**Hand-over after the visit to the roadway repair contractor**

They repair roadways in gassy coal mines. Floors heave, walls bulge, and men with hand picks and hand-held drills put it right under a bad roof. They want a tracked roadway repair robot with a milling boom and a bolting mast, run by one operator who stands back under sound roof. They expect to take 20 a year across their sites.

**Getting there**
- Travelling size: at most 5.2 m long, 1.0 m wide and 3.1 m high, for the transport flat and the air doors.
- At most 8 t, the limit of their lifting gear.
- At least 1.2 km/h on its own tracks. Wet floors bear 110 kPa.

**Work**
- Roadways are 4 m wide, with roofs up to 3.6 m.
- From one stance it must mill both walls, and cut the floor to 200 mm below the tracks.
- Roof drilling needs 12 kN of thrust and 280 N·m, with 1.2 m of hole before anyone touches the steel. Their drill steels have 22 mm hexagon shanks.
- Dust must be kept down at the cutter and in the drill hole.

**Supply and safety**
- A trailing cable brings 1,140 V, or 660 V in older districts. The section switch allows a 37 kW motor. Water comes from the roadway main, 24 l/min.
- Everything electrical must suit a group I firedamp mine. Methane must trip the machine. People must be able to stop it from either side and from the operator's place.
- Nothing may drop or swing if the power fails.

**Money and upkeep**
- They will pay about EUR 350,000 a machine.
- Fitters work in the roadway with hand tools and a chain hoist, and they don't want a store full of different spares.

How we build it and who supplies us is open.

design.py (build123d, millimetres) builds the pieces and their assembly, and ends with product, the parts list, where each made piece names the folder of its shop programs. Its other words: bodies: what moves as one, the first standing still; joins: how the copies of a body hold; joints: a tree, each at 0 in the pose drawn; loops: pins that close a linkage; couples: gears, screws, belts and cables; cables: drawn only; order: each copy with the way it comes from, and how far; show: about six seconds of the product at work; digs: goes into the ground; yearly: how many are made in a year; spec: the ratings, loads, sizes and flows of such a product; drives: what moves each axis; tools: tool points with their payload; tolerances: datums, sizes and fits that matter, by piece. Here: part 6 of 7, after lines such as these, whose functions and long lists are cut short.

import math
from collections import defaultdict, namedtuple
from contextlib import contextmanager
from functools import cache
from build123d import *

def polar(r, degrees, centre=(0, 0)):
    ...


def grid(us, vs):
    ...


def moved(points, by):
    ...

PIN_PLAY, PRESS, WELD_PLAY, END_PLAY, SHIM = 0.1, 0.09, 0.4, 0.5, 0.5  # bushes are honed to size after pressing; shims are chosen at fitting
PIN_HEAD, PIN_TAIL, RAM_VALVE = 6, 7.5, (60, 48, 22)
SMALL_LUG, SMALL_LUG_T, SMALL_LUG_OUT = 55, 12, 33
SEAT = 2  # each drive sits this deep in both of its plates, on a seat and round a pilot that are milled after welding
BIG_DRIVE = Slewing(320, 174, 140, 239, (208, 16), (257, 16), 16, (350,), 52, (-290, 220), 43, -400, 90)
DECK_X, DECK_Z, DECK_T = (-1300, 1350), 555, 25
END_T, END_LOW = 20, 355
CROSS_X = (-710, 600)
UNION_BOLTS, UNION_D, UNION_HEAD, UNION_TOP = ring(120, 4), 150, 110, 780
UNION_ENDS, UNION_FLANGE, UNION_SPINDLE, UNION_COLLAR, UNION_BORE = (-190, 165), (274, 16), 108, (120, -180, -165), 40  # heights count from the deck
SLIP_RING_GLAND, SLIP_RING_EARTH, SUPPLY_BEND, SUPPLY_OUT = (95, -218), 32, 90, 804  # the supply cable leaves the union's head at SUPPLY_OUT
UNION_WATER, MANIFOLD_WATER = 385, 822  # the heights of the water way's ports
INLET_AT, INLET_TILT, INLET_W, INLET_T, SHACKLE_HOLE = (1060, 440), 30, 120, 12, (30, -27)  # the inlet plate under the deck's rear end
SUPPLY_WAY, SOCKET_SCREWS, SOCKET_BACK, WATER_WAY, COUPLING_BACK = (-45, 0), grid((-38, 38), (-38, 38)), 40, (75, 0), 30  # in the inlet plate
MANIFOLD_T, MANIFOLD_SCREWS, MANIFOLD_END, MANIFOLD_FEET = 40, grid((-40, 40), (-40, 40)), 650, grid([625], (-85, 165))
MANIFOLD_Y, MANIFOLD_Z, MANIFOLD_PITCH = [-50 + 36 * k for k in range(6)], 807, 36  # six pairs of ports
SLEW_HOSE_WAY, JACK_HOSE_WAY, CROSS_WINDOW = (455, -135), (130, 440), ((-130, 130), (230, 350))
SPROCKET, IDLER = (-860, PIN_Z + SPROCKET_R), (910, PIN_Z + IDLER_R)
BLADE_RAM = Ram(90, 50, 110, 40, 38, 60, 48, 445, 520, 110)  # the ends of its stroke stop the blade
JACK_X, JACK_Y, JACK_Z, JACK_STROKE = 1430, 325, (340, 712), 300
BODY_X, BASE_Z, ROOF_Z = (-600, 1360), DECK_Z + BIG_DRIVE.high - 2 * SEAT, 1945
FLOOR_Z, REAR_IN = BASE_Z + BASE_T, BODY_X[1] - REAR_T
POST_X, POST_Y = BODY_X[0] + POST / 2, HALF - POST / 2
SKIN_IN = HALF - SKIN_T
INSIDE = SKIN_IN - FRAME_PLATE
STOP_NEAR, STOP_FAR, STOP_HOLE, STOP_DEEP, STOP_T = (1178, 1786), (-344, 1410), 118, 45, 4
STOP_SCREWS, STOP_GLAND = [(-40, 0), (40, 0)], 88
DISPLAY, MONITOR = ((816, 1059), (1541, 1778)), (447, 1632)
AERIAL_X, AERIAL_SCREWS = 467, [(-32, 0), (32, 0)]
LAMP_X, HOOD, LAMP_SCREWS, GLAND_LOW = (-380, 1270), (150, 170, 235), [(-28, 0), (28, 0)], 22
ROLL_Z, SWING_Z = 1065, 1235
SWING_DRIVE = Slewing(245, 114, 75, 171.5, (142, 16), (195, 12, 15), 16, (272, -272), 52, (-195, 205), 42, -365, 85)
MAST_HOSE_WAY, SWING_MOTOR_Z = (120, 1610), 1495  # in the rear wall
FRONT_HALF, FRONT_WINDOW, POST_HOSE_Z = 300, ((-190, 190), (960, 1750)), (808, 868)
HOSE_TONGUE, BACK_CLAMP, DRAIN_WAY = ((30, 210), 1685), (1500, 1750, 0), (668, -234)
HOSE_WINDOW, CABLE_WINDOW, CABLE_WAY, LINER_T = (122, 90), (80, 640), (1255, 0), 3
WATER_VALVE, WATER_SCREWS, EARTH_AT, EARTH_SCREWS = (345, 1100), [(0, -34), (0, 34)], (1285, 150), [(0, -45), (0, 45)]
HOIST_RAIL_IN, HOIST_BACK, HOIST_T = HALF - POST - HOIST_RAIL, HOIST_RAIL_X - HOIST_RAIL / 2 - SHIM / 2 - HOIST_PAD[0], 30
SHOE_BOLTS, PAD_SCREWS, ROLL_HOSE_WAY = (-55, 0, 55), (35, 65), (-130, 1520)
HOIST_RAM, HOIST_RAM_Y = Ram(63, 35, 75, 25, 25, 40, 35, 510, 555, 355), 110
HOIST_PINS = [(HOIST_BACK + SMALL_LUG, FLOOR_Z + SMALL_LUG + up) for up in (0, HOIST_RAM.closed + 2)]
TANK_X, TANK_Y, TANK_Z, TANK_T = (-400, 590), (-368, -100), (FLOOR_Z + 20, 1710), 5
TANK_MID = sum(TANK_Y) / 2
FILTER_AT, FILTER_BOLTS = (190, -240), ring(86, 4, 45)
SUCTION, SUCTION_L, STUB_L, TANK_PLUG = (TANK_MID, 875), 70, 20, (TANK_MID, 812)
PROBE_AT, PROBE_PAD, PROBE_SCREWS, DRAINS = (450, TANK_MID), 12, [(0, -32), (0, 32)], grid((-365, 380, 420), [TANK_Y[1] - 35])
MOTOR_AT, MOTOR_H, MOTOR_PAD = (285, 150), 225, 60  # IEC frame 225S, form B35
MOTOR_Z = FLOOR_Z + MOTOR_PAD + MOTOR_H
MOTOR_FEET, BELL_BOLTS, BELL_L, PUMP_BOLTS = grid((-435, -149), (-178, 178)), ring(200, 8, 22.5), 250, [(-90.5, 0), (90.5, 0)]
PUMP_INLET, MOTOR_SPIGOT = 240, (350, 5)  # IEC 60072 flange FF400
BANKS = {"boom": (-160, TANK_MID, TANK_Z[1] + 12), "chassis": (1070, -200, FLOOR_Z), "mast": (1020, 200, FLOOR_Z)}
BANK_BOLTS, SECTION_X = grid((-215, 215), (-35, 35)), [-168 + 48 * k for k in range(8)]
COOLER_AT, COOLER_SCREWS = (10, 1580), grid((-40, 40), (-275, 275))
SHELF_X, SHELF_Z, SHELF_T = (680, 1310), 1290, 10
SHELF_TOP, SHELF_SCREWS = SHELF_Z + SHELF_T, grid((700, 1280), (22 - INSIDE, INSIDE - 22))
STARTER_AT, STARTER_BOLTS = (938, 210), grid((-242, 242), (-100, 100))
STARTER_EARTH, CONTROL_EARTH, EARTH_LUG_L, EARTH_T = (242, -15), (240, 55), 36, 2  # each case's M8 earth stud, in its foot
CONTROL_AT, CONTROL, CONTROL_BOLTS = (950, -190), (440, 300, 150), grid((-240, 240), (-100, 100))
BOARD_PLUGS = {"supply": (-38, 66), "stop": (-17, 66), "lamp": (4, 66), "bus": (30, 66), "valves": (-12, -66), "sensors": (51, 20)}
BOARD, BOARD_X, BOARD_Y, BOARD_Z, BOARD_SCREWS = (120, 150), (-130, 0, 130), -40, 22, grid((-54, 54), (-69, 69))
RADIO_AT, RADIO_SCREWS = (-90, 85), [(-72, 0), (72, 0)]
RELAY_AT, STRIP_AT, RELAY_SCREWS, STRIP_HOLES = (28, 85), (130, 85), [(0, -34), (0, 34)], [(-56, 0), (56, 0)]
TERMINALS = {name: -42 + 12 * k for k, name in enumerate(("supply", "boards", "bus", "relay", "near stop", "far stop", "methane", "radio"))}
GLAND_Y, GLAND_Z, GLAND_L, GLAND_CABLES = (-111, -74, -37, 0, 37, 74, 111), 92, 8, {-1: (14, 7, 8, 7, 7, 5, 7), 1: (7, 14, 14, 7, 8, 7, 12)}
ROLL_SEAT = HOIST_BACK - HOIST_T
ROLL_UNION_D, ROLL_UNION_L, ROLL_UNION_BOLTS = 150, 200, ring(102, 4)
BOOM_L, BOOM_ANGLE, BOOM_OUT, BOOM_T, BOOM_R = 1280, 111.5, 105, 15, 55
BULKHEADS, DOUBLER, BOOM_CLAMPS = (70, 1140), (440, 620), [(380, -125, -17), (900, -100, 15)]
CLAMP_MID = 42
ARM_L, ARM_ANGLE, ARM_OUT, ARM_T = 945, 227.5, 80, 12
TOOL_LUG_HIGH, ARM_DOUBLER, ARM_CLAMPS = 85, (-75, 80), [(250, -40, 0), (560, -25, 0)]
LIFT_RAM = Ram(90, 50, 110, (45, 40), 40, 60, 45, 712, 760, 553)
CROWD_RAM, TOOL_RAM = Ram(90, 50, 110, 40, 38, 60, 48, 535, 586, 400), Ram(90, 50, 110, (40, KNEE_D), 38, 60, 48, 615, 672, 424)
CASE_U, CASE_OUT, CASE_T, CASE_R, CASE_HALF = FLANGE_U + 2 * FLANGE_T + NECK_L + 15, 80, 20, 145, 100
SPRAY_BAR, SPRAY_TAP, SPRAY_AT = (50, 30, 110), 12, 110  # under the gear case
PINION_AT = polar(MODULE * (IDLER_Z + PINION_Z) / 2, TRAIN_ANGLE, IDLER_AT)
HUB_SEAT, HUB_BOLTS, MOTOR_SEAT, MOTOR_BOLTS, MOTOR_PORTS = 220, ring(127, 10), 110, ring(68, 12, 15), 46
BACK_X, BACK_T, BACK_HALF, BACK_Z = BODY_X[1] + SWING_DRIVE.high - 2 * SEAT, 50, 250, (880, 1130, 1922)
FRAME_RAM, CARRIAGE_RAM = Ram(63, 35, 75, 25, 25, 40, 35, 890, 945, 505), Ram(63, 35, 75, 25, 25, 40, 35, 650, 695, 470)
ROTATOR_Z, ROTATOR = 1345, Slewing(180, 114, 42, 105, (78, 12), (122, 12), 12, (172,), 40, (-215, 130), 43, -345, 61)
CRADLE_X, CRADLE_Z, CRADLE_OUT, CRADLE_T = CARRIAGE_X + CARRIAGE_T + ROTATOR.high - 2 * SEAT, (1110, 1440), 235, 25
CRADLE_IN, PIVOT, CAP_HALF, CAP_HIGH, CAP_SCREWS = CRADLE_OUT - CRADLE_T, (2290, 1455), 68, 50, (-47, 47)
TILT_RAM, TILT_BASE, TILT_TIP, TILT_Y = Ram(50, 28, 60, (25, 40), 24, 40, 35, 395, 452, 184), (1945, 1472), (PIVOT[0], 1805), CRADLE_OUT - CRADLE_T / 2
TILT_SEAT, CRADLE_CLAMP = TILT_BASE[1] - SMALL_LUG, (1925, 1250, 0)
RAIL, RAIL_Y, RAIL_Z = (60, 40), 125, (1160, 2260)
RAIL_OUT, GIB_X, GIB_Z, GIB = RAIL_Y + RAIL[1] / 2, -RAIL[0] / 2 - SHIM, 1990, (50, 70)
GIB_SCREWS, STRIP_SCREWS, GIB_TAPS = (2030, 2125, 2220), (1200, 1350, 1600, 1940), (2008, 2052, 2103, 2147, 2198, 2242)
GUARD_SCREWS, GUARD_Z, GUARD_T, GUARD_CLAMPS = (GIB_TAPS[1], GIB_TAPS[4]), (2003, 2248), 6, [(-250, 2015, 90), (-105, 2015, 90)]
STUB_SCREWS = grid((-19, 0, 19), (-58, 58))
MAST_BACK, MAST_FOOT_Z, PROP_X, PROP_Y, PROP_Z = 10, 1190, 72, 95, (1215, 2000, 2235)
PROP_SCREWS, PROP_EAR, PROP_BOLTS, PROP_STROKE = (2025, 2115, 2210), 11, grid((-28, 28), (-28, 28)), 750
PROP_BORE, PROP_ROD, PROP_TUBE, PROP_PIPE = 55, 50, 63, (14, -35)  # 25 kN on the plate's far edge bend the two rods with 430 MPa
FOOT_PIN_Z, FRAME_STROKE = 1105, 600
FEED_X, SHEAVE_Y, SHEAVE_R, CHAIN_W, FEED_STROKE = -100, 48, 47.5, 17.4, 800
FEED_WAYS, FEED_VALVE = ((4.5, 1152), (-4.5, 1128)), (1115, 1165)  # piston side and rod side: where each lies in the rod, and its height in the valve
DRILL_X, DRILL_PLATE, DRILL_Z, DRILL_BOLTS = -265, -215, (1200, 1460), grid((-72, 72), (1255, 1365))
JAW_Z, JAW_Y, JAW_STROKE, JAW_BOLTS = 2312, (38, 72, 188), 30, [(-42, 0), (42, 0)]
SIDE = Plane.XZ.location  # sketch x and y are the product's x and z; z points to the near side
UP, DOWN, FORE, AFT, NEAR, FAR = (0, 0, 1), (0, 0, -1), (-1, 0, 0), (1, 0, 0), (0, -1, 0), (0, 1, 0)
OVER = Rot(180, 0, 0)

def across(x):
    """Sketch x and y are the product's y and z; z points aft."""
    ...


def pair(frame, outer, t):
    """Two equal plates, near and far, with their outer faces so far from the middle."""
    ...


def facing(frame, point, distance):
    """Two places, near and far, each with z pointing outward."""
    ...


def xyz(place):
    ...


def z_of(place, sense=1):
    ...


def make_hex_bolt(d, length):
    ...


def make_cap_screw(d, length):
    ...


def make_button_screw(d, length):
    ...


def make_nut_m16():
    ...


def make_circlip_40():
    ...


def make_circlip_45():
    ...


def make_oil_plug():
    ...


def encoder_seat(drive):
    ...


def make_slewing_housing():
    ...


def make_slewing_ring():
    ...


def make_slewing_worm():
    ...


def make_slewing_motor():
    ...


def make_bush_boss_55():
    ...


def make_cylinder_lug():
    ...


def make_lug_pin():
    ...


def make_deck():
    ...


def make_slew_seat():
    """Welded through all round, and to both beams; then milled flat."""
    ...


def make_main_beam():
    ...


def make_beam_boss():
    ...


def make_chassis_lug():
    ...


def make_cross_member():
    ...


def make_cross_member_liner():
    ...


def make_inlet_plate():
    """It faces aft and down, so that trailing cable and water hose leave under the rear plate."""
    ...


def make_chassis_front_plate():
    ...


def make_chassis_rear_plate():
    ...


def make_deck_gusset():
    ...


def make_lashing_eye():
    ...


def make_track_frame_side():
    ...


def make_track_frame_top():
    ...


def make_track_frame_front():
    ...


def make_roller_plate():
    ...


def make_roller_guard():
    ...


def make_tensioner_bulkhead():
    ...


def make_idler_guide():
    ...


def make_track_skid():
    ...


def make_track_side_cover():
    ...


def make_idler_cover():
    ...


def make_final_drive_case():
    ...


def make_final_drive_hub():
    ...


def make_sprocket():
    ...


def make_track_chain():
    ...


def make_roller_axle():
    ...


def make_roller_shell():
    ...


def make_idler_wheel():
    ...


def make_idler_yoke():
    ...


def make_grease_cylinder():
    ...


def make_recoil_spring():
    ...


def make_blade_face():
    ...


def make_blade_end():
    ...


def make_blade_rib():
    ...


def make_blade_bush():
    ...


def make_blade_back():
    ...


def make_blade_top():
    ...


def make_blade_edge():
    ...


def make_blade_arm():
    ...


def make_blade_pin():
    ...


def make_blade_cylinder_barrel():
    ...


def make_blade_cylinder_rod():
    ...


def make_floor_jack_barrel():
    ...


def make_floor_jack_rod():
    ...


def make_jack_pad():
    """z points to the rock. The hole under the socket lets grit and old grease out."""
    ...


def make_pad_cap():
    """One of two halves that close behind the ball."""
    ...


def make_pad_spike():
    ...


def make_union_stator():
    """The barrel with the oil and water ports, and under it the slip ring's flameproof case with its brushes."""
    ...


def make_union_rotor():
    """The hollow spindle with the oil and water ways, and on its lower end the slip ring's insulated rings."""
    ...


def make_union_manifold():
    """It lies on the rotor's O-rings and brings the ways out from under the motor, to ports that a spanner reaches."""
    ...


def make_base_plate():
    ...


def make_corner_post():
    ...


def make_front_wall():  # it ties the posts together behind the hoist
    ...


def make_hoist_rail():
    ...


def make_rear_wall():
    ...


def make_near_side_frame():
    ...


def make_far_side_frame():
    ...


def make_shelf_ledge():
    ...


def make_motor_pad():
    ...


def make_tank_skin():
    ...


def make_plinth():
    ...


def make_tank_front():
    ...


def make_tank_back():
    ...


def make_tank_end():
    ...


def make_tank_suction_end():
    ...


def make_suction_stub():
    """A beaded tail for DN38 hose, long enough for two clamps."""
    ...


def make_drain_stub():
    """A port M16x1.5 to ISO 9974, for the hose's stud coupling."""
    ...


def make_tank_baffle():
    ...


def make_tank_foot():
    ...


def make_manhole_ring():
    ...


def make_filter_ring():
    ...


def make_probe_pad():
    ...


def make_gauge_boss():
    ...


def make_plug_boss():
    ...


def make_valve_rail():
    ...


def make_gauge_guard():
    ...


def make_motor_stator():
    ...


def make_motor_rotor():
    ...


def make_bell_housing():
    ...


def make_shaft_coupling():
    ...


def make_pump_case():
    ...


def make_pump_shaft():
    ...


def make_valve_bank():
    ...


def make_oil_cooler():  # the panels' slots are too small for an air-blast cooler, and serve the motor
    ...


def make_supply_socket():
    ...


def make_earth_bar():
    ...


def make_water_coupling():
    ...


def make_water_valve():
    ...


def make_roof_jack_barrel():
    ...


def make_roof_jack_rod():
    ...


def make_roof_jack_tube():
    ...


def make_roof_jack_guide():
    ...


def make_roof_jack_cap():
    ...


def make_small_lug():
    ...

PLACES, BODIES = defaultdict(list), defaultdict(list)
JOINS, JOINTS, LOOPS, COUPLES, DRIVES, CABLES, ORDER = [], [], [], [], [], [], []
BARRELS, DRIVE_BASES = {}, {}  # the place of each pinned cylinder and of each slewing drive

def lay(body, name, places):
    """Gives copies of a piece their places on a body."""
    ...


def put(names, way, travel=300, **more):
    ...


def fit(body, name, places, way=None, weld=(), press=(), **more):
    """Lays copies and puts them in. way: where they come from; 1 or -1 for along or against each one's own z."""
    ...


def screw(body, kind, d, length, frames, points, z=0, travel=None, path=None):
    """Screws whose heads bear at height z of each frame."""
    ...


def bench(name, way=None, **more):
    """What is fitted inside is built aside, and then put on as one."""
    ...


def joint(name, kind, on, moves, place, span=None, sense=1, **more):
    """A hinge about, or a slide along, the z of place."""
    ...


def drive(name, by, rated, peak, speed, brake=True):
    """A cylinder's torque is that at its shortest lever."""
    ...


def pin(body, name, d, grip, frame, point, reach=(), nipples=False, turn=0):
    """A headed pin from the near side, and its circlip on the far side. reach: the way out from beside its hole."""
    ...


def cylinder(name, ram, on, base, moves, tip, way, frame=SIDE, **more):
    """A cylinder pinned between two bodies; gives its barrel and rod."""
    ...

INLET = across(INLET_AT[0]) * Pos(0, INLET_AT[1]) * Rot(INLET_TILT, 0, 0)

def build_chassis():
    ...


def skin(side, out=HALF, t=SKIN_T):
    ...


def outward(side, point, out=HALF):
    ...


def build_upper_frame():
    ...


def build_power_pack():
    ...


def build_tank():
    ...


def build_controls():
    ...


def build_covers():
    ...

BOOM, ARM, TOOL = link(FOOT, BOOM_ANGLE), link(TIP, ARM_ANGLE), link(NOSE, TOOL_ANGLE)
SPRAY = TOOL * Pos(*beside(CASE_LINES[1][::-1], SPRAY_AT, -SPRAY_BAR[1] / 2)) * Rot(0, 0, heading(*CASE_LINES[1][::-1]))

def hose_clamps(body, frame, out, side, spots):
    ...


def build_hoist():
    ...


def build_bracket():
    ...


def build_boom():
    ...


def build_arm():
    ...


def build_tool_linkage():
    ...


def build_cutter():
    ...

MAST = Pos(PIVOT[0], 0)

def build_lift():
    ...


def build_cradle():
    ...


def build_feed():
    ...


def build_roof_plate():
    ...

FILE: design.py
def build_mast():
    m, back_x = "mast", RAIL[0] / 2
    with bench("mast", None, path=[[0, 0, 60], [1200, 0, 0]]):
        back = fit(m, "Mast back", MAST * across(back_x))
        fit(m, "Mast rail", [MAST * Pos(0, y) for y in (-RAIL_Y, RAIL_Y)], FORE, weld=back)
        foot = fit(m, "Mast foot", MAST * Pos(0, 0, MAST_FOOT_Z), AFT, weld=back)
        fit(m, "Mast foot lug", pair(MAST * SIDE * Pos(PROP_X, FOOT_PIN_Z), 47, 15), DOWN, weld=foot)
        slide = lay(m, "Slide cylinder barrel", MAST * Pos(PROP_X, 0)) + lay("feed frame", "Slide cylinder rod", MAST * Pos(PROP_X, 0))
        put(slide, UP, 1200)
        pin(m, "Mast foot pin", 25, 94, MAST * SIDE, (PROP_X, FOOT_PIN_Z))
        for side, name in ((-1, "Left prop barrel"), (1, "Prop barrel")):
            place = MAST * Pos(PROP_X, side * PROP_Y)
            prop = lay(m, name, place) + lay("roof plate", "Prop rod", place)
            put(prop, AFT)
            screw(m, "Cap screw", 10, 20, MAST * across(back_x + MAST_BACK + PROP_EAR), grid([side * (PROP_Y - 47)], PROP_SCREWS))
            fit(m, "Prop valve", place * Pos(0, 0, MAST_FOOT_Z), DOWN, travel=52)
        build_feed()
        build_roof_plate()
        with bench("drill guard", FAR):
            hose_clamps(m, MAST * SIDE, RAIL_OUT + GUARD_T, fit(m, "Drill guard", MAST * skin(1, RAIL_OUT + GUARD_T, GUARD_T)), GUARD_CLAMPS)
        screw(m, "Button screw", 8, 16, [MAST * outward(1, (GIB_X - GIB[0] / 2, z), RAIL_OUT + GUARD_T) for z in GUARD_SCREWS], [(0, 0)])
        for k, (name, side, point) in enumerate((("Trunnion", -1, PIVOT), ("Trunnion", 1, PIVOT), ("Tilt stub", -1, TILT_TIP))):
            place = outward(side, point, RAIL_OUT)
            with bench(f"stub {k + 1}", z_of(place)):
                fit(m, name, place, 1, weld=fit(m, "Stub plate", place))
            screw(m, "Cap screw", 10, 40, place, STUB_SCREWS, 20)
        fit("cradle", "Trunnion bush", [p * OVER for p in facing(SIDE, PIVOT, CRADLE_IN)], -1)
    fit("cradle", "Bearing cap", pair(SIDE * Pos(*PIVOT), CRADLE_OUT, CRADLE_T), UP, travel=60)
    screw("cradle", "Cap screw", 12, 70, Pos(PIVOT[0], 0, PIVOT[1] + CAP_HIGH), grid(CAP_SCREWS, (-TILT_Y, TILT_Y)))
    plane = SIDE * Pos(0, 0, TILT_Y)
    ram = cylinder("Tilt cylinder", TILT_RAM, "cradle", TILT_BASE, m, TILT_TIP, None, plane, turn={"at": xyz(plane * Pos(*TILT_TIP)), "axis": [0, 1, 0], "angle": 20}, path=[[0, -200, 0]])
    pin("cradle", "Small pin", 25, 2 * SMALL_LUG_OUT, plane, TILT_BASE)
    fit(m, "Circlip 40", plane * Pos(*TILT_TIP, TILT_RAM.width / 2 + END_PLAY + 0.05), 1, travel=15)
    joint("tilt", "hinge", "cradle", m, SIDE * Pos(*PIVOT), (-6, 45), -1, after={"feed ram": 200})  # the controller first lets the drill rise clear of the cradle
    joint("roof plate", "slide", m, "roof plate", MAST * Pos(PROP_X, PROP_Y, PROP_Z[2]), (0, PROP_STROKE))
    joint("feed frame", "slide", m, "feed frame", MAST * Pos(0, 0, GIB_SCREWS[1]), (0, FRAME_STROKE), after={"roof plate": PROP_STROKE})  # the controller lets it follow the roof plate up
    drive("tilt", ram, 4000, 5700, 8)
    drive("roof plate", prop, 20000, 25000, 80)
    drive("feed frame", slide, 20000, 21000, 50)


# ================================================================ hoses and cables

Spot = namedtuple("Spot", "body point way wide", defaults=(None, None))  # wide: the way in which a pair or a loom spreads
THIN, MEDIUM, THICK, MAIN = 13, 16, 24, 28  # outside diameters of two-wire hoses DN6, DN10, DN16 and DN19


def route(*stations):
    """Spots from stations: a body's name for those that follow, a point, (point, way), (point, way, wide), or a list of spots."""
    spots, body = [], "body"
    for station in stations:
        if isinstance(station, str):
            body = station
        elif isinstance(station[0], Spot):
            spots += station
        else:
            spots.append(Spot(body, *map(Vector, station if not isinstance(station[0], (int, float)) else [station])))
    wide = Vector(0.1, 1, 0.2)
    for k, spot in enumerate(spots):
        way = (spot.way or (spot.point - spots[k - 1].point).normalized() + (spots[k + 1].point - spot.point).normalized()).normalized()
        wide = spot.wide or (wide - (way + spots[k - 1].way) * wide.dot(way) / (1 + way.dot(spots[k - 1].way)) if k else wide)
        wide = (wide - way * wide.dot(way)).normalized()
        spots[k] = Spot(spot.body, spot.point, way, wide)
    return spots


def strand(loom, u, v):
    """A place in a loom: u along its width, v across it."""
    return [s._replace(point=s.point + s.wide * u + s.way.cross(s.wide) * v) for s in loom]


def line(d, *stations, finish="black rubber"):
    CABLES.append({"d": d, "finish": finish, "through": [[s.body, [round(v, 1) + 0 for v in s.point], [round(v, 3) + 0 for v in s.way]] for s in route(*stations)]})


def twin(d, *stations, first=None, last=None):
    """The two hoses of one actuator; first and last are half the distance between the ports at which they start and end."""
    spots = route(*stations)
    for side in (-1, 1):
        line(d, strand(spots[:1], side * (first or d / 2 + 1), 0), strand(spots[1:-1], side * (d / 2 + 1), 0) or spots[0].body, strand(spots[-1:], side * (last or d / 2 + 1), 0))


def service(bank, section, d, *stations, last=None):
    """From a valve section to its actuator."""
    x, y, z = BANKS[bank]
    twin(d, ((x + SECTION_X[section], y, z + 100), UP, FAR), *stations, first=25, last=last)


def encoder(name, size, body):
    """The spot at which its cable meets a worm's encoder."""
    place = DRIVE_BASES[name] * encoder_seat(size) * Pos(0, 0, 18)
    return body, (xyz(place), z_of(place, -1))


def water_port(z, depth):
    """On the water valve's near side."""
    return (REAR_IN - depth, WATER_VALVE[0] - 18, WATER_VALVE[1] + z), NEAR


def from_inlet(way, back):
    """Out of the back of the inlet plate, and level under the deck."""
    (x, y, z), bend = xyz(INLET * Pos(*way, -back)), 1.5 * SUPPLY_BEND
    level = polar(bend, 90, polar(-bend, 90 - INLET_TILT, (x, z)))
    return route("chassis", ((x, y, z), z_of(INLET, -1), NEAR), ((level[0], y, level[1]), FORE))


def ram_port(name, ram, face):
    """The spot at which hoses meet a cylinder's valve block. face: its outward way in the barrel's frame."""
    length, width, high = RAM_VALVE
    place = BARRELS[name]
    point = Vector(ram.neck + 15 + length / 2 * (1 + face[0]), width / 2 * face[1] + 5 * face[0], -ram.tube / 2 - (high if face[2] else high / 2 + 1))
    turn = lambda way: (place * Pos(way)).position - place.position
    return [Spot(f"{name.lower()} barrel", (place * Pos(point)).position, -turn(face), turn((0, 1, 0) if face[0] else (1, 0, 0)))]


def drain(k, way=UP):
    return (*DRAINS[k], TANK_Z[1] + STUB_L), way


def far_of(frame, u, v, y):
    return xyz(frame * Pos(u, v, -y))


def in_clamp(frame, out, clamp):
    u, v, turn = clamp
    place = Plane(frame * Pos(u, v, -out - CLAMP_MID) * Rot(0, 0, turn))
    return place.origin, place.x_dir, -place.y_dir


def lay_boom_hoses():
    x, y, _ = BANKS["boom"]
    over = lambda section: ((x + SECTION_X[section], y + 105, 1905), FAR)
    # The loop in the body is 800 long, and its ends come closer as the hoist rises. Beyond the union nothing twists.
    loop = route(((-270, 40, 1790), (0.3, 0, -1), NEAR), ((-170, 40, 1690), AFT), ((-75, 30, 1550), DOWN), ((-200, 0, 1400), FORE), "hoist", ((-385, -20, 1345), FORE), ((-470, -20, 1250), DOWN),
                 ((-470, -20, ROLL_Z + 105), DOWN), ((HOIST_BACK + 2, 0, ROLL_Z), FORE))
    # From the arm's last clamp to the cutter a bow of 780 follows the tool.
    loom = route("bracket", ((ROLL_SEAT - ROLL_UNION_L, 0, ROLL_Z), FORE, NEAR), ((-960, 135, ROLL_Z), FAR), ((-955, 265, 1200), UP), "boom", ((-925, 200, 1430), (0.15, -0.4, 1)),
                 *[in_clamp(BOOM, BOOM_OUT, c) for c in BOOM_CLAMPS], far_of(BOOM, 1130, -120, 150), far_of(BOOM, 1345, -120, 155), "arm", far_of(ARM, 55, -125, 150),
                 *[in_clamp(ARM, ARM_OUT, c) for c in ARM_CLAMPS], far_of(ARM, 685, -55, 150), far_of(ARM, 765, -75, 240), far_of(ARM, 785, 5, 335),
                 "tool", far_of(TOOL, 175, 125, 335), far_of(TOOL, 255, 65, 255), (far_of(TOOL, PINION_AT[0], PINION_AT[1] + MOTOR_PORTS, CASE_OUT + 135), -Plane(TOOL).y_dir))
    # The lift cylinder's pair sags between the cheeks, and straightens as the barrel swings away.
    sag = route("bracket", ((-865, 60, 1000), DOWN, NEAR), ((-930, 80, 880), FORE), "lift cylinder barrel", ((-1000, 85, 950), UP))
    ports = {0: (0, 55), 1: (42, 17), 2: (-42, 17), 3: (0, 20)}  # each pair on the union's faces: across the loom, and half its spacing
    for section, d, strand_at, way, ends in (
            (0, MEDIUM, (-10, 31), (-400, 0, 1840), (sag, ram_port("Lift cylinder", LIFT_RAM, (0, -1, 0)))),
            (1, MEDIUM, (25, 13), (-330, 10, 1870), (strand(loom[1:5], 25, 13), "boom", far_of(BOOM, 580, -300, 150), ram_port("Crowd cylinder", CROWD_RAM, (0, 0, -1)))),
            (2, MEDIUM, (-25, 13), (-290, 30, 1885), (strand(loom[1:8], -25, 13), "arm", far_of(ARM, -30, -190, 170), ram_port("Tool cylinder", TOOL_RAM, (0, 0, -1)))),
            (3, THICK, (-10, -10), (-250, 20, 1870), (strand(loom[1:], -10, -10),))):
        across_loom, half = ports[section]
        service("boom", section, d, over(section), way, strand(loop[:-1], *strand_at), strand(loop[-1:], 0, across_loom), last=half)
        twin(d, strand(loom[:1], 0, across_loom), *ends, first=half)
    line(THIN, drain(0), ((-400, -75, 1820), (-0.2, 1, 0)), (-330, 20, 1850), strand(loop[:-1], 26, -12), strand(loop[-1:], 45, -38))  # the cutter motor's case drain
    line(THIN, strand(loom[:1], 45, -38), strand(loom[1:], 26, -12))
    line(THIN, water_port(-10, 66), (1150, 300, 1200), (700, 330, 1230), (420, 330, 1450), (150, 180, 1780), (-200, 100, 1860), strand(loop[:-1], -43, -12), strand(loop[-1:], -45, -38))  # spray water
    line(THIN, strand(loom[:1], -45, -38), strand(loom[1:-1], -43, -12), "tool", far_of(TOOL, 175, -60, 185), far_of(TOOL, 195, -235, 150), far_of(TOOL, 205, -235, 50),
         (xyz(SPRAY * Pos(-SPRAY_BAR[0] / 2, 0, 0)), Plane(SPRAY).x_dir))
    service("boom", 4, MEDIUM, over(4), (-200, -30, 1840), (-405, -110, 1770), ((-424, -130, 1640), DOWN, FAR), "hoist", ((-424, -130, 1350), DOWN), ((-479, -130, 1295), FORE), ((-534, -130, 1350), UP),
            ((-534, -130, 1465), UP), ((HOIST_BACK - 14, *ROLL_HOSE_WAY), FORE), ((-675, -250, 1535), NEAR), ((ROLL_SEAT + SEAT - BIG_DRIVE.high / 2 + 22, -350, ROLL_Z + BIG_DRIVE.worms[0] + 37), (-0.5, 0, -0.87)))
    for section, side in ((5, -1), (6, 1)):
        service("boom", section, THIN, over(section), (-180, -20, 1860), (-350, -40 if side < 0 else 120, 1830), ((-424, side * 210, 1690), (0, side * 0.5, -1)), ((-424, side * 290, 1400), DOWN, FAR),
                ((-420, side * POST_Y, POST_HOSE_Z[1] + 60), DOWN, AFT), ((POST_X + 60, side * POST_Y, sum(POST_HOSE_Z) / 2), FORE, DOWN), last=(POST_HOSE_Z[1] - POST_HOSE_Z[0]) / 2)
    service("boom", 7, THIN, over(7), (-200, 110, 1750), ((-440, 170, 1420), FORE, UP), ((HOIST_PINS[0][0] - 5, 162, 1320), DOWN), ram_port("Hoist cylinder", HOIST_RAM, (1, 0, 0)))


def lay_chassis_hoses():
    x, y, _ = BANKS["chassis"]
    for section, port in enumerate(MANIFOLD_Y):  # to the union's manifold
        service("chassis", section, MEDIUM, ((x + SECTION_X[section] - 25, y + 85, 945), (-0.5, 1, 0)), ((800, -60 + 22 * section, 845), (-1, 0.3, -0.4), UP),
                ((MANIFOLD_END + 12, port, MANIFOLD_Z), FORE, UP), last=MANIFOLD_PITCH / 2)
    start = lambda angle: ((*polar(UNION_D / 2, angle), 420), (*polar(1, angle), 0), UP)
    for side in (-1, 1):
        twin(MEDIUM, "chassis", start(180 - side * 40), ((CROSS_X[0] + 10, side * 110, 262), FORE), ((SPROCKET[0] + 70, side * 110, SPROCKET[1] + 10), FORE))
        twin(THIN, "chassis", start(side * 20), ((CROSS_X[1], side * 60, 310), AFT), ((INLET_AT[0] - 30, side * 120, 358), AFT),
             ((DECK_X[1], side * JACK_HOSE_WAY[0], JACK_HOSE_WAY[1]), AFT), ((JACK_X, side * (JACK_Y - 45), JACK_HOSE_WAY[1]), (0, side, 0)))
    twin(THIN, "chassis", start(180), ((CROSS_X[0] + 10, 60, 320), FORE), (-800, 135, 390), ram_port("Blade cylinder", BLADE_RAM, (0, 0, -1)))
    for side in (-1, 1):  # the track motors' case drains, and on from the union to the tank
        line(THIN, "chassis", ((*polar(UNION_D / 2, 180 - side * 20), 380), (*polar(1, 180 - side * 20), 0)), ((CROSS_X[0] + 10, side * 100, 315), FORE), ((-800, side * 100, 355), (-1, 0, 0.3)), ((SPROCKET[0], side * 100, SPROCKET[1] + 70), DOWN))
    line(THIN, ((MANIFOLD_END - 50, -45, 815), FORE), ((460, -60, 820), FORE), ((380, -80, 900), UP), ((380, -55, 1740), UP), ((380, -95, 1780), NEAR), drain(1, DOWN))
    twin(MEDIUM, "chassis", start(-65), (300, -135, 420), ((*SLEW_HOSE_WAY, DECK_Z - 12), UP), (480, -240, 645), ((BIG_DRIVE.worms[0] + BIG_DRIVE.motor_r, -335, DECK_Z - SEAT + BIG_DRIVE.high / 2), FORE))
    # Water, from the coupling to the union, and on from its manifold to the valve's underside.
    line(MEDIUM, from_inlet(WATER_WAY, COUPLING_BACK), "chassis", ((CROSS_X[1] + END_T / 2, 32, 300), FORE), ((UNION_D / 2, 0, UNION_WATER), FORE))
    line(MEDIUM, ((MANIFOLD_END - 25, MANIFOLD_Y[-1] + 20, MANIFOLD_WATER), FAR), ((660, 225, 875), (0.5, 0.4, 0.75)), ((880, 300, 970), AFT), ((1190, 300, 970), AFT),
         ((REAR_IN - 40, WATER_VALVE[0], WATER_VALVE[1] - 20), UP))


def mast_loom():
    """An arch of 1050 between the rear wall and the lift's back plate follows the swing, clear of the plate's edge; from the clamp on that edge a hanging loop of 1900 follows lift and rotator."""
    (y, z), gap = MAST_HOSE_WAY, (BODY_X[1] + BACK_X) / 2
    return route(((CABLE_WAY[0], y - 15, 1180), UP, FAR), ((CABLE_WAY[0], y - 10, 1520), UP), ((REAR_IN + 20, y, z), AFT), ((gap, y - 25, z + 90), (0, -0.4, 1)), ((gap, 40, 1880), UP), ((gap, 200, 2040), FAR),
                 "lift back", ((gap, 360, 1880), DOWN), (*in_clamp(SIDE, BACK_HALF, BACK_CLAMP)[:2], UP), ((1600, 300, 1640), DOWN), "lift frame", ((1575, 300, 770), DOWN), ((1675, 305, 670), AFT),
                 "carriage", ((1775, 310, 780), UP), "cradle", ((1810, 295, 1190), (0.6, -0.1, 1)), (*in_clamp(SIDE, CRADLE_OUT, CRADLE_CLAMP)[:2], DOWN))


def guard_loom():
    """Up through one clamp on the drill's guard, and down through the other."""
    (front, z, _), (rear, _, _) = GUARD_CLAMPS
    x, y, r = PIVOT[0] + (front + rear) / 2, RAIL_OUT + GUARD_T + CLAMP_MID, (rear - front) / 2
    return route("mast", ((x + r, y, z), UP, AFT), ((x, y, z + r + 30), FORE), ((x - r, y, z), DOWN))


def lay_mast_hoses():
    wall, x = BODY_X[1], PIVOT[0]
    motor = lambda side, z, before=0: ((wall - SEAT + SWING_DRIVE.high / 2 - SWING_DRIVE.motor_r - before, side * SWING_DRIVE.worms[0], SWING_MOTOR_Z + z), AFT, FAR)
    service("chassis", 6, MEDIUM, ((1262, -268, SHELF_Z), UP), ((1255, -272, 1415), UP), motor(-1, -9, 55), motor(-1, -9))
    twin(MEDIUM, (motor(-1, 9)[0], FORE, FAR), (motor(-1, 9, 50)[0], FORE), *[((1195, y, SWING_MOTOR_Z + 45), FAR) for y in (-160, 180)], motor(1, 0, 50)[:2], motor(1, 0)[:2])
    bore = lambda z: route(((REAR_IN, 40, SWING_Z + z), AFT, DOWN), "lift back", ((BACK_X + 40, 50, SWING_Z + z), AFT))
    service("chassis", 7, THIN, (1215, -90, 1100), bore(-20), ((1570, 52, SWING_Z - 85), DOWN), ram_port("Frame cylinder", FRAME_RAM, (1, 0, 0)))
    service("mast", 7, THIN, (1160, 30, 1130), bore(20), ((1595, 66, SWING_Z + 5), (1, 0, -0.4)), "lift frame", ((1674, 56, 1120), DOWN), ram_port("Carriage cylinder", CARRIAGE_RAM, (1, 0, 0)))
    loom, hanger = mast_loom(), lambda u, v: strand(guard_loom(), u, v)
    over = lambda section: ((BANKS["mast"][0] + SECTION_X[section] + 45, BANKS["mast"][1] - 20, 935 + 2 * (7 - section)), (1, -0.3, 0))
    rise = lambda dx, z: route("cradle", ((2040 + dx, 277, 1250 + z), AFT), "mast", ((2180 + dx, 265, 1520), UP))
    # From the guard's clamps the drill's hoses hang in a loop, whose foot rises 700 while the drill rises 1400: it stays under the guard.
    service("mast", 0, THICK, over(0), strand(loom, 24, 16), rise(0, 24), hanger(24, 10), "feed frame", ((x + DRILL_X, 190, 1020), DOWN, AFT), ((x + DRILL_X, 118, 945), NEAR),
            "drill", ((x + DRILL_X, 55, 1020), UP), ((x + DRILL_X, 58, 1075), UP), last=18)
    line(THIN, water_port(10, 66), ((1235, 230, 1090), (0, -1, 0.3)), strand(loom, -42, 17), rise(60, -42), hanger(-12, 10), "feed frame", ((x + DRILL_X - 45, 185, 1200), DOWN), ((x + DRILL_X - 45, 140, 1150), NEAR),
         "drill", ((x + DRILL_X - 30, 100, 1290), UP), ((x + DRILL_X, 48, 1360), NEAR))  # flushing water
    service("mast", 1, THIN, over(1), strand(loom, -18, 17), rise(40, -18), hanger(-36, 10), "feed frame", ((x + FEED_X - 60, 185, 1120), DOWN), ((x + FEED_X - 20, 130, 1060), NEAR),
            ((x + FEED_X, 30, sum(z for _, z in FEED_WAYS) / 2), NEAR, UP), last=(FEED_WAYS[0][1] - FEED_WAYS[1][1]) / 2)
    service("mast", 2, THIN, over(2), strand(loom, -32, -4), "cradle", (2150, 270, 1150), "mast", (2250, 120, 1085), ((x + PROP_X - 29, 0, 1152), AFT))
    service("mast", 3, THIN, over(3), strand(loom, 0, -20), "cradle", (2200, 290, 1190), "mast", ((x + PROP_X, PROP_Y + 27, 1165), NEAR, AFT))
    twin(THIN, "mast", ((x + PROP_X + 27, PROP_Y, 1145), AFT, FAR), ((x + PROP_X + 85, 0, 1140), NEAR), ((x + PROP_X + 27, -PROP_Y, 1145), FORE))  # on to the near prop's valve
    for side in (-1, 1):  # from each valve to its prop's rod side
        line(8, "mast", ((x + PROP_X + 27, side * PROP_Y, 1175), AFT), ((x + PROP_X + 70, side * 80, 1212), UP), ((x + PROP_X + PROP_PIPE[0] + 12, side * (PROP_Y + PROP_PIPE[1]), PROP_Z[0] + 35), FORE))
    # The jaws have their own pair, with a loop for the roof plate's stroke.
    service("mast", 4, THIN, over(4), strand(loom, -32, -20), rise(25, -32), hanger(-20, -16), "mast", ((x + DRILL_X, 215, 1620), DOWN), ((x + DRILL_X, 265, 1570), FAR), "roof plate", ((x + DRILL_X, 315, 1640), UP),
            ((x + DRILL_X, 300, 2230), UP), ((x + DRILL_X, JAW_Y[2], JAW_Z), NEAR))
    twin(8, "roof plate", ((x + DRILL_X - 30, 146, JAW_Z), FORE, UP), *[((x + DRILL_X - 75, y, JAW_Z), NEAR) for y in (100, -100)], ((x + DRILL_X - 30, -146, JAW_Z), AFT))
    service("mast", 5, THIN, over(5), strand(loom, 28, -20), "cradle", ((2020, CRADLE_IN, 1260), NEAR), (1935, 100, 1310), (1925, -100, 1400), "tilt cylinder barrel",
            (xyz(BARRELS["Tilt cylinder"] * Pos(170, -58, 0)), Plane(BARRELS["Tilt cylinder"]).x_dir))
    service("mast", 6, THIN, over(6), strand(loom[:-2], 10, -5), "carriage", (1770, 250, 1060), ((1800, 100, 1075), NEAR), ((1805, -200, 1070), NEAR), ((CRADLE_X + SEAT - ROTATOR.high / 2, -270, ROTATOR_Z - ROTATOR.worms[0] - ROTATOR.motor_r), UP))


def lay_main_hoses():
    x, y = MOTOR_AT[0] + BELL_L + 190, MOTOR_AT[1]
    end = lambda bank, sense, dy, z: (moved([BANKS[bank][:2]], (sense * 196, dy))[0] + (BANKS[bank][2] + z,), (-sense, 0, 0))
    cooler = lambda dx, z: (COOLER_AT[0] + dx, INSIDE - 165, COOLER_AT[1] + z)
    line(50, ((TANK_X[1] + SUCTION_L, *SUCTION), AFT), ((785, -150, 975), (0.1, 0.7, 0.65)), ((MOTOR_AT[0] + BELL_L + PUMP_INLET, y - 110, MOTOR_Z), FAR))  # suction, DN38
    line(THIN, ((x - 70, y - 70, MOTOR_Z + 60), (0, -0.76, 0.65)), (560, -20, 1230), ((430, -60, 1500), UP), ((420, -55, 1740), UP), ((420, -95, 1780), NEAR), drain(2, DOWN))  # the pump's case drain
    signal = lambda dy: ((x + 40, y + dy, MOTOR_Z + 115), AFT)  # the banks' load signals, at the regulator
    line(THIN, signal(20), ((870, 170, 1020), DOWN), (765, 200, 850), end("mast", -1, 0, 24))
    line(THIN, signal(-20), ((880, 40, 1060), (0, -0.6, -0.8)), (815, -140, 860), end("chassis", -1, 0, 24))
    line(THIN, ((x - 60, y, MOTOR_Z + 115), FORE), (480, 40, 1330), (200, -40, 1480), (-400, -70, 1640), (-430, -170, 1760), end("boom", -1, 0, 42))
    line(THICK, ((x - 50, y - 50, MOTOR_Z - 77), (0, -0.55, -0.85)), (720, -110, 880), end("chassis", -1, 22, 52))
    line(THICK, ((x - 25, y, MOTOR_Z - 92), DOWN), end("mast", -1, -22, 52))
    line(THICK, ((x - 80, y - 45, MOTOR_Z + 80), (0, -0.5, 0.87)), (560, 0, 1320), (260, 0, 1640), ((125, -110, 1755), (-0.2, -1, 0.1)), end("boom", 1, 30, 42))
    for dx, z in ((-25, -10), (25, 10)):  # water, to the cooler and back
        line(THIN, water_port(z, 40), (1180, 270, 1170 + 2 * z), (700, 290, 1200 + 2 * z), (330, 300, 1330 + 2 * z), (230 + 2 * z, 280, 1600), (130, 150 - 2 * z, 1810 + z), (cooler(dx, 228), (-0.3, 1, 0)))
    line(MAIN, (end("mast", -1, 24, 52)[0], FORE), (640, 290, 860), (480, 310, 1100), (440, 200, 1320), ((250, 130, 1470), (-1, 0, 0.2)), (cooler(43, -150), FAR))  # returns
    line(MAIN, (end("chassis", -1, -24, 52)[0], FORE), (690, -120, 830), (560, -40, 1100), (250, 30, 1470), (cooler(0, -150), FAR))
    line(THICK, (end("boom", 1, 30, 68)[0], AFT), ((125, -105, 1790), (0.2, 1, 0)), (40, 60, 1580), (cooler(-43, -150), FAR))
    line(36, (cooler(0, 165), NEAR), ((FILTER_AT[0], FILTER_AT[1] + 90, TANK_Z[1] + 105), NEAR))

def lay_cables():
    (x, y), top, grey, green = CONTROL_AT, SHELF_TOP, "grey rubber", "green rubber"
    plug = lambda board, name, way=UP: ((x + BOARD_X[board] + BOARD_PLUGS[name][0], y + BOARD_Y + BOARD_PLUGS[name][1], top + BOARD_Z + 14), way)
    radio = lambda dx, way: ((x + RADIO_AT[0] + dx, y + RADIO_AT[1], top + 55), way)
    gland = lambda side, k: route(*[((x + side * reach, y + GLAND_Y[k], top + GLAND_Z), (side, 0, 0)) for reach in (CONTROL[0] / 2 - 12, CONTROL[0] / 2 + GLAND_L)])
    bank = lambda name: ((BANKS[name][0] + 170, BANKS[name][1] + (84 if name == "boom" else -84), BANKS[name][2] + 45), NEAR if name == "boom" else FAR)
    stop = lambda point, side: ((point[0], side * (SKIN_IN - STOP_DEEP - 47), point[1]), (0, side, 0))
    terminal = lambda name, dy=0, way=UP: ((x + STRIP_AT[0] + TERMINALS[name], y + STRIP_AT[1] + dy, top + 55), way)
    relay = lambda dx, dy: ((x + RELAY_AT[0] + dx, y + RELAY_AT[1] + dy, top + 70), UP)
    earth = lambda dy: ((EARTH_AT[0], EARTH_AT[1] + dy, FLOOR_Z + 22), UP)
    # Supply cable and earth lead end on each side of the slip ring. Above it they turn with the union's spindle, and lie on the base plate under the motor.
    reach, z, floor = SLIP_RING_GLAND[0], DECK_Z + SLIP_RING_GLAND[1], FLOOR_Z + MAIN / 2 + 1
    below = route(from_inlet(SUPPLY_WAY, SOCKET_BACK), "chassis", ((CROSS_X[1] + END_T / 2, 0, CROSS_WINDOW[1][0] + LINER_T + MAIN / 2 + 1), FORE, NEAR))
    above = route(((0, 0, DECK_Z + UNION_ENDS[0]), UP, AFT), ((0, 0, SUPPLY_OUT - SUPPLY_BEND), UP), ((0, *polar(SUPPLY_BEND, 135, (SUPPLY_BEND, SUPPLY_OUT - SUPPLY_BEND))), (0, 1, 1)),
                  ((0, SUPPLY_BEND, SUPPLY_OUT), FAR), ((140, 230, floor), AFT), ((760, 340, floor), AFT), ((1080, 340, floor), AFT))
    line(MAIN, below, "chassis", ((reach, 0, z), FORE), finish="orange rubber")
    line(8, strand(below, 19, 0), "chassis", ((reach - 5, -SLIP_RING_EARTH, z), FORE), finish=green)
    line(8, strand(above, 14, 0), ((1210, 322, floor), AFT), ((1285, 225, 835), NEAR), (earth(22)[0], DOWN), finish=green)
    lug = lambda case, stud: ((case[0] + stud[0] + EARTH_LUG_L, case[1] + stud[1], top + 14.6), FORE)
    line(8, earth(0), ((1280, 195, SHELF_Z - 20), UP), lug(STARTER_AT, STARTER_EARTH), finish=green)
    line(8, earth(-22), ((1280, -135, SHELF_Z - 20), UP), lug(CONTROL_AT, CONTROL_EARTH), finish=green)
    line(MAIN, strand(above, -5, 0), ((1215, 355, 920), UP), ((1215, 355, 1075), UP), ((1260, 280, SHELF_Z), UP), ((1262, 270, 1400), UP), ((STARTER_AT[0] + 220, 260, 1500), FORE), finish="orange rubber")
    line(MAIN, ((STARTER_AT[0] - 220, 110, 1600), FORE), ((MOTOR_AT[0] - 100, 110, MOTOR_Z + 290), FORE), finish="orange rubber")
    line(12, terminal("supply"), gland(1, 6), ((1215, 10, top + GLAND_Z), FAR), ((STARTER_AT[0] + 220, 110, top + GLAND_Z), FORE), finish=grey)
    line(14, plug(0, "valves"), gland(-1, 0), (640, -200, 1440), (560, -60, 1600), (150, -50, 1700), bank("boom"), finish=grey)
    line(14, plug(2, "valves"), gland(1, 1), ((1235, -300, SHELF_Z), DOWN), (1238, -350, 900), bank("chassis"), finish=grey)
    line(14, plug(1, "valves"), gland(1, 2), ((1235, -200, SHELF_Z), DOWN), (1195, 30, 900), bank("mast"), finish=grey)
    line(7, terminal("near stop"), gland(1, 3), ((1230, -185, 1480), UP), (1195, -190, 1720), ((STOP_NEAR[0], STOP_DEEP + STOP_GLAND - SKIN_IN, STOP_NEAR[1]), NEAR), stop(STOP_NEAR, -1), finish=grey)
    line(7, terminal("far stop"), gland(-1, 3), (640, -60, 1500), (400, 60, 1860), (-250, 170, 1700), (-344, 200, 1470), ((STOP_FAR[0], SKIN_IN - STOP_DEEP - STOP_GLAND, STOP_FAR[1]), FAR), stop(STOP_FAR, 1), finish=grey)
    line(8, plug(2, "lamp"), gland(1, 4), ((1240, -90, 1520), UP), ((LAMP_X[1], 0, 1860), UP), ((LAMP_X[1], 0, ROOF_Z - GLAND_LOW), UP), finish=grey)
    line(8, plug(0, "lamp"), gland(-1, 2), (640, -80, 1520), (400, 40, 1880), (-290, 30, 1865), ((LAMP_X[0], 0, ROOF_Z - GLAND_LOW), UP), finish=grey)
    line(7, terminal("methane"), gland(-1, 4), (620, 0, 1480), ((MONITOR[0], SKIN_IN - 60, MONITOR[1]), FAR), finish=grey)
    line(7, plug(0, "sensors"), gland(-1, 1), ((650, -250, 1500), UP), (620, -240, 1780), (510, TANK_MID, 1840), ((*PROBE_AT, TANK_Z[1] + PROBE_PAD + 50), DOWN), finish=grey)
    line(5, radio(-40, UP), gland(-1, 5), (640, -40, 1500), ((AERIAL_X, 0, 1860), UP), ((AERIAL_X, 0, ROOF_Z - GLAND_LOW), UP), finish=grey)
    line(7, plug(1, "lamp"), gland(1, 0), ((1228, -250, 1392), (0.2, 1, -0.3)), ((1228, -120, SHELF_Z), DOWN), (1250, 230, 1190), ((REAR_IN - 16, WATER_VALVE[0] - 18, WATER_VALVE[1]), FAR), finish=grey)
    hop = lambda a, b, z: ([(p + q) / 2 for p, q in zip(a[0][:2], b[0][:2])] + [top + z], Vector(b[0][0] - a[0][0], b[0][1] - a[0][1]))
    wires = [(terminal("boards", 16 * k - 16), plug(k, "supply"), 72 + 6 * k) for k in range(3)]  # each board has its own pair
    wires += [(relay(14 * k - 14, -20), plug(k, "stop"), 100 + 6 * k) for k in range(3)]  # and its own contact
    wires += [(plug(k + 1, "bus"), plug(k, "bus"), 62) for k in (0, 1)] + [(plug(0, "bus"), radio(50, UP), 95), (terminal("bus", -20), plug(2, "bus"), 68)]
    wires += [(relay(14, 20), terminal("relay", 20), 100), (relay(0, 20), terminal("supply", 20), 108), (terminal("radio", 22), radio(20, UP), 118), (terminal("methane", -20), plug(1, "sensors"), 92)]
    for a, b, z in wires:
        line(5, a, hop(a, b, z), (b[0], DOWN), finish=grey)
    # The bus goes from one position sensor to the next.
    union, mast = ((MANIFOLD_END - 25, 40, 845), DOWN), PIVOT[0]
    line(7, terminal("bus", 20), gland(-1, 6), (650, -20, 1300), (600, 20, 1000), union, finish=grey)
    line(7, ((MANIFOLD_END - 50, -20, 835), FORE), (450, -30, 900), (330, -50, 1250), (-60, -60, 1330), (-250, 90, 1420), "hoist", (-440, 90, 1480), ((-530, -105, 1490), UP), ((HOIST_BACK - 14, ROLL_HOSE_WAY[0] + 12, ROLL_HOSE_WAY[1] + 14), FORE),
         ((-660, 60, 1510), FAR), (-690, 290, 1470), *encoder("roll", BIG_DRIVE, "hoist"), finish=grey)
    loom = strand(mast_loom(), 38, -5)
    swing = encoder("swing", SWING_DRIVE, "body")[1]
    line(7, terminal("bus"), gland(1, 5), (1232, 20, 1420), loom[1:3], (1385, 200, 1640), (1385, 335, 1610), (1385, 340, 1020), swing, finish=grey)
    line(7, (swing[0], DOWN), (1400, 355, 1000), (1400, 350, 1630), (1400, 220, 1665), loom[3:-2], "carriage", (1810, 230, 1130), *encoder("rotator", ROTATOR, "carriage"), finish=grey)
    tilt, prop, slide = (xyz(BARRELS["Tilt cylinder"] * Pos(60, -30, 0)), Plane(BARRELS["Tilt cylinder"]).y_dir), ((mast + PROP_X, PROP_Y + PROP_TUBE / 2, 1240), NEAR), ((mast + PROP_X + 29, 0, 1240), FORE)
    line(7, "carriage", (encoder("rotator", ROTATOR, "carriage")[1][0], FAR), (1800, 260, 1080), loom[-2:], "cradle", (2020, 200, 1270), (1935, 100, 1335), (1925, -100, 1425), "tilt cylinder barrel", tilt, finish=grey)
    line(7, "tilt cylinder barrel", (tilt[0], -tilt[1]), "cradle", (1950, -150, 1420), (1945, 100, 1290), (2150, 190, 1200), "mast", (2300, 185, 1200), prop, finish=grey)
    line(7, "mast", (prop[0], FAR), ((mast + PROP_X + 60, 130, 1270), (1, -1, 0)), slide, finish=grey)
    line(7, "mast", (slide[0], AFT), (mast + PROP_X + 70, 160, 1320), (2240, 200, 1620), strand(guard_loom(), 5, -16), "feed frame", ((mast + FEED_X - 90, 175, 1090), DOWN), ((mast + FEED_X - 60, 100, 1030), NEAR),
         ((mast + FEED_X, 0, FEED_VALVE[0] - 23), UP), finish=grey)


build_chassis()
build_upper_frame()
build_power_pack()
build_tank()
build_controls()
build_hoist()
build_bracket()
build_boom()
build_arm()
build_tool_linkage()
build_cutter()
build_lift()
build_cradle()
build_mast()
build_covers()
lay_boom_hoses()
lay_chassis_hoses()
lay_mast_hoses()
lay_main_hoses()
lay_cables()

if __name__ == "__main__":
    assembly = Compound(children=[
        *[place * make_deck() for place in PLACES["Deck"]],  # Deck
        *[place * make_slew_seat() for place in PLACES["Slew seat"]],  # Slew seat
        *[place * make_main_beam() for place in PLACES["Main beam"]],  # Main beam
        *[place * make_beam_boss() for place in PLACES["Beam boss"]],  # Beam boss
        *[place * make_cross_member() for place in PLACES["Cross member"]],  # Cross member
        *[place * make_chassis_lug() for place in PLACES["Chassis lug"]],  # Chassis lug
        *[place * make_inlet_plate() for place in PLACES["Inlet plate"]],  # Inlet plate
        *[place * make_chassis_front_plate() for place in PLACES["Chassis front plate"]],  # Chassis front plate
        *[place * make_chassis_rear_plate() for place in PLACES["Chassis rear plate"]],  # Chassis rear plate
        *[place * make_deck_gusset() for place in PLACES["Deck gusset"]],  # Deck gusset
        *[place * make_lashing_eye() for place in PLACES["Lashing eye"]],  # Lashing eye
        *[place * make_roller_plate() for place in PLACES["Roller plate"]],  # Roller plate
        *[place * make_tensioner_bulkhead() for place in PLACES["Tensioner bulkhead"]],  # Tensioner bulkhead
        *[place * make_track_frame_top() for place in PLACES["Track frame top"]],  # Track frame top
        *[place * make_idler_guide() for place in PLACES["Idler guide"]],  # Idler guide
        *[place * make_track_frame_side() for place in PLACES["Track frame side"]],  # Track frame side
        *[place * make_track_frame_front() for place in PLACES["Track frame front"]],  # Track frame front
        *[place * make_track_skid() for place in PLACES["Track skid"]],  # Track skid
        *[place * make_roller_guard() for place in PLACES["Roller guard"]],  # Roller guard
        *[place * make_blade_cylinder_barrel() for place in PLACES["Blade cylinder barrel"]],  # Blade cylinder barrel
        *[place * make_blade_cylinder_rod() for place in PLACES["Blade cylinder rod"]],  # Blade cylinder rod
        *[place * make_lug_pin() for place in PLACES["Lug pin"]],  # Lug pin
        *[place * make_button_screw(8, 20) for place in PLACES["Button screw M8x20"]],  # Button screw M8x20
        *[place * make_circlip_40() for place in PLACES["Circlip 40"]],  # Circlip 40
        *[place * make_blade_edge() for place in PLACES["Blade edge"]],  # Blade edge
        *[place * make_blade_back() for place in PLACES["Blade back"]],  # Blade back
        *[place * make_blade_end() for place in PLACES["Blade end"]],  # Blade end
        *[place * make_blade_rib() for place in PLACES["Blade rib"]],  # Blade rib
        *[place * make_blade_face() for place in PLACES["Blade face"]],  # Blade face
        *[place * make_blade_top() for place in PLACES["Blade top"]],  # Blade top
        *[place * make_blade_arm() for place in PLACES["Blade arm"]],  # Blade arm
        *[place * make_bush_boss_55() for place in PLACES["Bush boss 55"]],  # Bush boss 55
        *[place * make_cylinder_lug() for place in PLACES["Cylinder lug"]],  # Cylinder lug
        *[place * make_blade_bush() for place in PLACES["Blade bush"]],  # Blade bush
        *[place * make_blade_pin() for place in PLACES["Blade pin"]],  # Blade pin
        *[place * make_circlip_45() for place in PLACES["Circlip 45"]],  # Circlip 45
        *[place * make_roller_axle() for place in PLACES["Roller axle"]],  # Roller axle
        *[place * make_roller_shell() for place in PLACES["Roller shell"]],  # Roller shell
        *[place * make_cap_screw(10, 30) for place in PLACES["Cap screw M10x30"]],  # Cap screw M10x30
        *[place * make_idler_wheel() for place in PLACES["Idler wheel"]],  # Idler wheel
        *[place * make_idler_yoke() for place in PLACES["Idler yoke"]],  # Idler yoke
        *[place * make_recoil_spring() for place in PLACES["Recoil spring"]],  # Recoil spring
        *[place * make_grease_cylinder() for place in PLACES["Grease cylinder"]],  # Grease cylinder
        *[place * make_final_drive_case() for place in PLACES["Final drive case"]],  # Final drive case
        *[place * make_final_drive_hub() for place in PLACES["Final drive hub"]],  # Final drive hub
        *[place * make_cap_screw(16, 40) for place in PLACES["Cap screw M16x40"]],  # Cap screw M16x40
        *[place * make_sprocket() for place in PLACES["Sprocket"]],  # Sprocket
        *[place * make_cap_screw(12, 40) for place in PLACES["Cap screw M12x40"]],  # Cap screw M12x40
        *[place * make_track_chain() for place in PLACES["Track chain"]],  # Track chain
        *[place * make_track_side_cover() for place in PLACES["Track side cover"]],  # Track side cover
        *[place * make_button_screw(8, 12) for place in PLACES["Button screw M8x12"]],  # Button screw M8x12
        *[place * make_idler_cover() for place in PLACES["Idler cover"]],  # Idler cover
        *[place * make_floor_jack_barrel() for place in PLACES["Floor jack barrel"]],  # Floor jack barrel
        *[place * make_floor_jack_rod() for place in PLACES["Floor jack rod"]],  # Floor jack rod
        *[place * make_cap_screw(12, 35) for place in PLACES["Cap screw M12x35"]],  # Cap screw M12x35
        *[place * make_jack_pad() for place in PLACES["Jack pad"]],  # Jack pad
        *[place * make_pad_spike() for place in PLACES["Pad spike"]],  # Pad spike
        *[place * make_pad_cap() for place in PLACES["Pad cap"]],  # Pad cap
        *[place * make_hex_bolt(8, 20) for place in PLACES["Bolt M8x20"]],  # Bolt M8x20
        *[place * make_supply_socket() for place in PLACES["Supply socket"]],  # Supply socket
        *[place * make_water_coupling() for place in PLACES["Water coupling"]],  # Water coupling
        *[place * make_cross_member_liner() for place in PLACES["Cross member liner"]],  # Cross member liner
        *[place * make_union_stator() for place in PLACES["Union stator"]],  # Union stator
        *[place * make_union_rotor() for place in PLACES["Union rotor"]],  # Union rotor
        *[place * make_slewing_housing() for place in PLACES["Slewing housing"]],  # Slewing housing
        *[place * make_slewing_ring() for place in PLACES["Slewing ring"]],  # Slewing ring
        *[place * make_slewing_motor() for place in PLACES["Slewing motor"]],  # Slewing motor
        *[place * make_slewing_worm() for place in PLACES["Slewing worm"]],  # Slewing worm
        *[place * make_oil_plug() for place in PLACES["Oil plug"]],  # Oil plug
        *[place * make_hex_bolt(16, 75) for place in PLACES["Bolt M16x75"]],  # Bolt M16x75
        *[place * make_base_plate() for place in PLACES["Base plate"]],  # Base plate
        *[place * make_motor_pad() for place in PLACES["Motor pad"]],  # Motor pad
        *[place * make_corner_post() for place in PLACES["Corner post"]],  # Corner post
        *[place * make_hoist_rail() for place in PLACES["Hoist rail"]],  # Hoist rail
        *[place * make_front_wall() for place in PLACES["Front wall"]],  # Front wall
        *[place * make_small_lug() for place in PLACES["Small lug"]],  # Small lug
        *[place * make_rear_wall() for place in PLACES["Rear wall"]],  # Rear wall
        *[place * make_near_side_frame() for place in PLACES["Near side frame"]],  # Near side frame
        *[place * make_shelf_ledge() for place in PLACES["Shelf ledge"]],  # Shelf ledge
        *[place * make_plinth() for place in PLACES["Plinth"]],  # Plinth
        *[place * make_tank_skin() for place in PLACES["Tank skin"]],  # Tank skin
        *[place * make_far_side_frame() for place in PLACES["Far side frame"]],  # Far side frame
        *[place * make_roof_jack_barrel() for place in PLACES["Roof jack barrel"]],  # Roof jack barrel
        *[place * make_roof_jack_rod() for place in PLACES["Roof jack rod"]],  # Roof jack rod
        *[place * make_hex_bolt(16, 60) for place in PLACES["Bolt M16x60"]],  # Bolt M16x60
        *[place * make_roof_jack_tube() for place in PLACES["Roof jack tube"]],  # Roof jack tube
        *[place * make_roof_jack_guide() for place in PLACES["Roof jack guide"]],  # Roof jack guide
        *[place * make_roof_jack_cap() for place in PLACES["Roof jack cap"]],  # Roof jack cap
        *[place * make_hex_bolt(16, 65) for place in PLACES["Bolt M16x65"]],  # Bolt M16x65
        *[place * make_union_manifold() for place in PLACES["Union manifold"]],  # Union manifold
        *[place * make_cap_screw(10, 45) for place in PLACES["Cap screw M10x45"]],  # Cap screw M10x45
        *[place * make_cap_screw(10, 35) for place in PLACES["Cap screw M10x35"]],  # Cap screw M10x35
        *[place * make_valve_bank() for place in PLACES["Valve bank"]],  # Valve bank
        *[place * make_earth_bar() for place in PLACES["Earth bar"]],  # Earth bar
        *[place * make_cap_screw(8, 20) for place in PLACES["Cap screw M8x20"]],  # Cap screw M8x20
        *[place * make_water_valve() for place in PLACES["Water valve"]],  # Water valve
        *[place * make_motor_stator() for place in PLACES["Motor stator"]],  # Motor stator
        *[place * make_motor_rotor() for place in PLACES["Motor rotor"]],  # Motor rotor
        *[place * make_hex_bolt(16, 55) for place in PLACES["Bolt M16x55"]],  # Bolt M16x55
        *[place * make_shaft_coupling() for place in PLACES["Shaft coupling"]],  # Shaft coupling
        *[place * make_bell_housing() for place in PLACES["Bell housing"]],  # Bell housing
        *[place * make_nut_m16() for place in PLACES["Nut M16"]],  # Nut M16
        *[place * make_pump_case() for place in PLACES["Pump case"]],  # Pump case
        *[place * make_pump_shaft() for place in PLACES["Pump shaft"]],  # Pump shaft
        *[place * make_hex_bolt(16, 40) for place in PLACES["Bolt M16x40"]],  # Bolt M16x40
        *[place * make_oil_cooler() for place in PLACES["Oil cooler"]],  # Oil cooler
        *[place * make_hex_bolt(8, 16) for place in PLACES["Bolt M8x16"]],  # Bolt M8x16
        *[place * make_tank_front() for place in PLACES["Tank front"]],  # Tank front
        *[place * make_tank_baffle() for place in PLACES["Tank baffle"]],  # Tank baffle
        *[place * make_gauge_boss() for place in PLACES["Gauge boss"]],  # Gauge boss
        *[place * make_tank_back() for place in PLACES["Tank back"]],  # Tank back
        *[place * make_tank_end() for place in PLACES["Tank end"]],  # Tank end
        *[place * make_tank_suction_end() for place in PLACES["Tank suction end"]],  # Tank suction end
        *[place * make_suction_stub() for place in PLACES["Suction stub"]],  # Suction stub
        *[place * make_plug_boss() for place in PLACES["Plug boss"]],  # Plug boss
        *[place * make_drain_stub() for place in PLACES["Drain stub"]],  # Drain stub
        *[place * make_probe_pad() for place in PLACES["Probe pad"]],  # Probe pad
        *[place * make_tank_foot() for place in PLACES["Tank foot"]],  # Tank foot
        *[place * make_manhole_ring() for place in PLACES["Manhole ring"]],  # Manhole ring
        *[place * make_gauge_guard() for place in PLACES["Gauge guard"]],  # Gauge guard
        *[place * make_filter_ring() for place in PLACES["Filter ring"]],  # Filter ring
        *[place * make_valve_rail() for place in PLACES["Valve rail"]],  # Valve rail
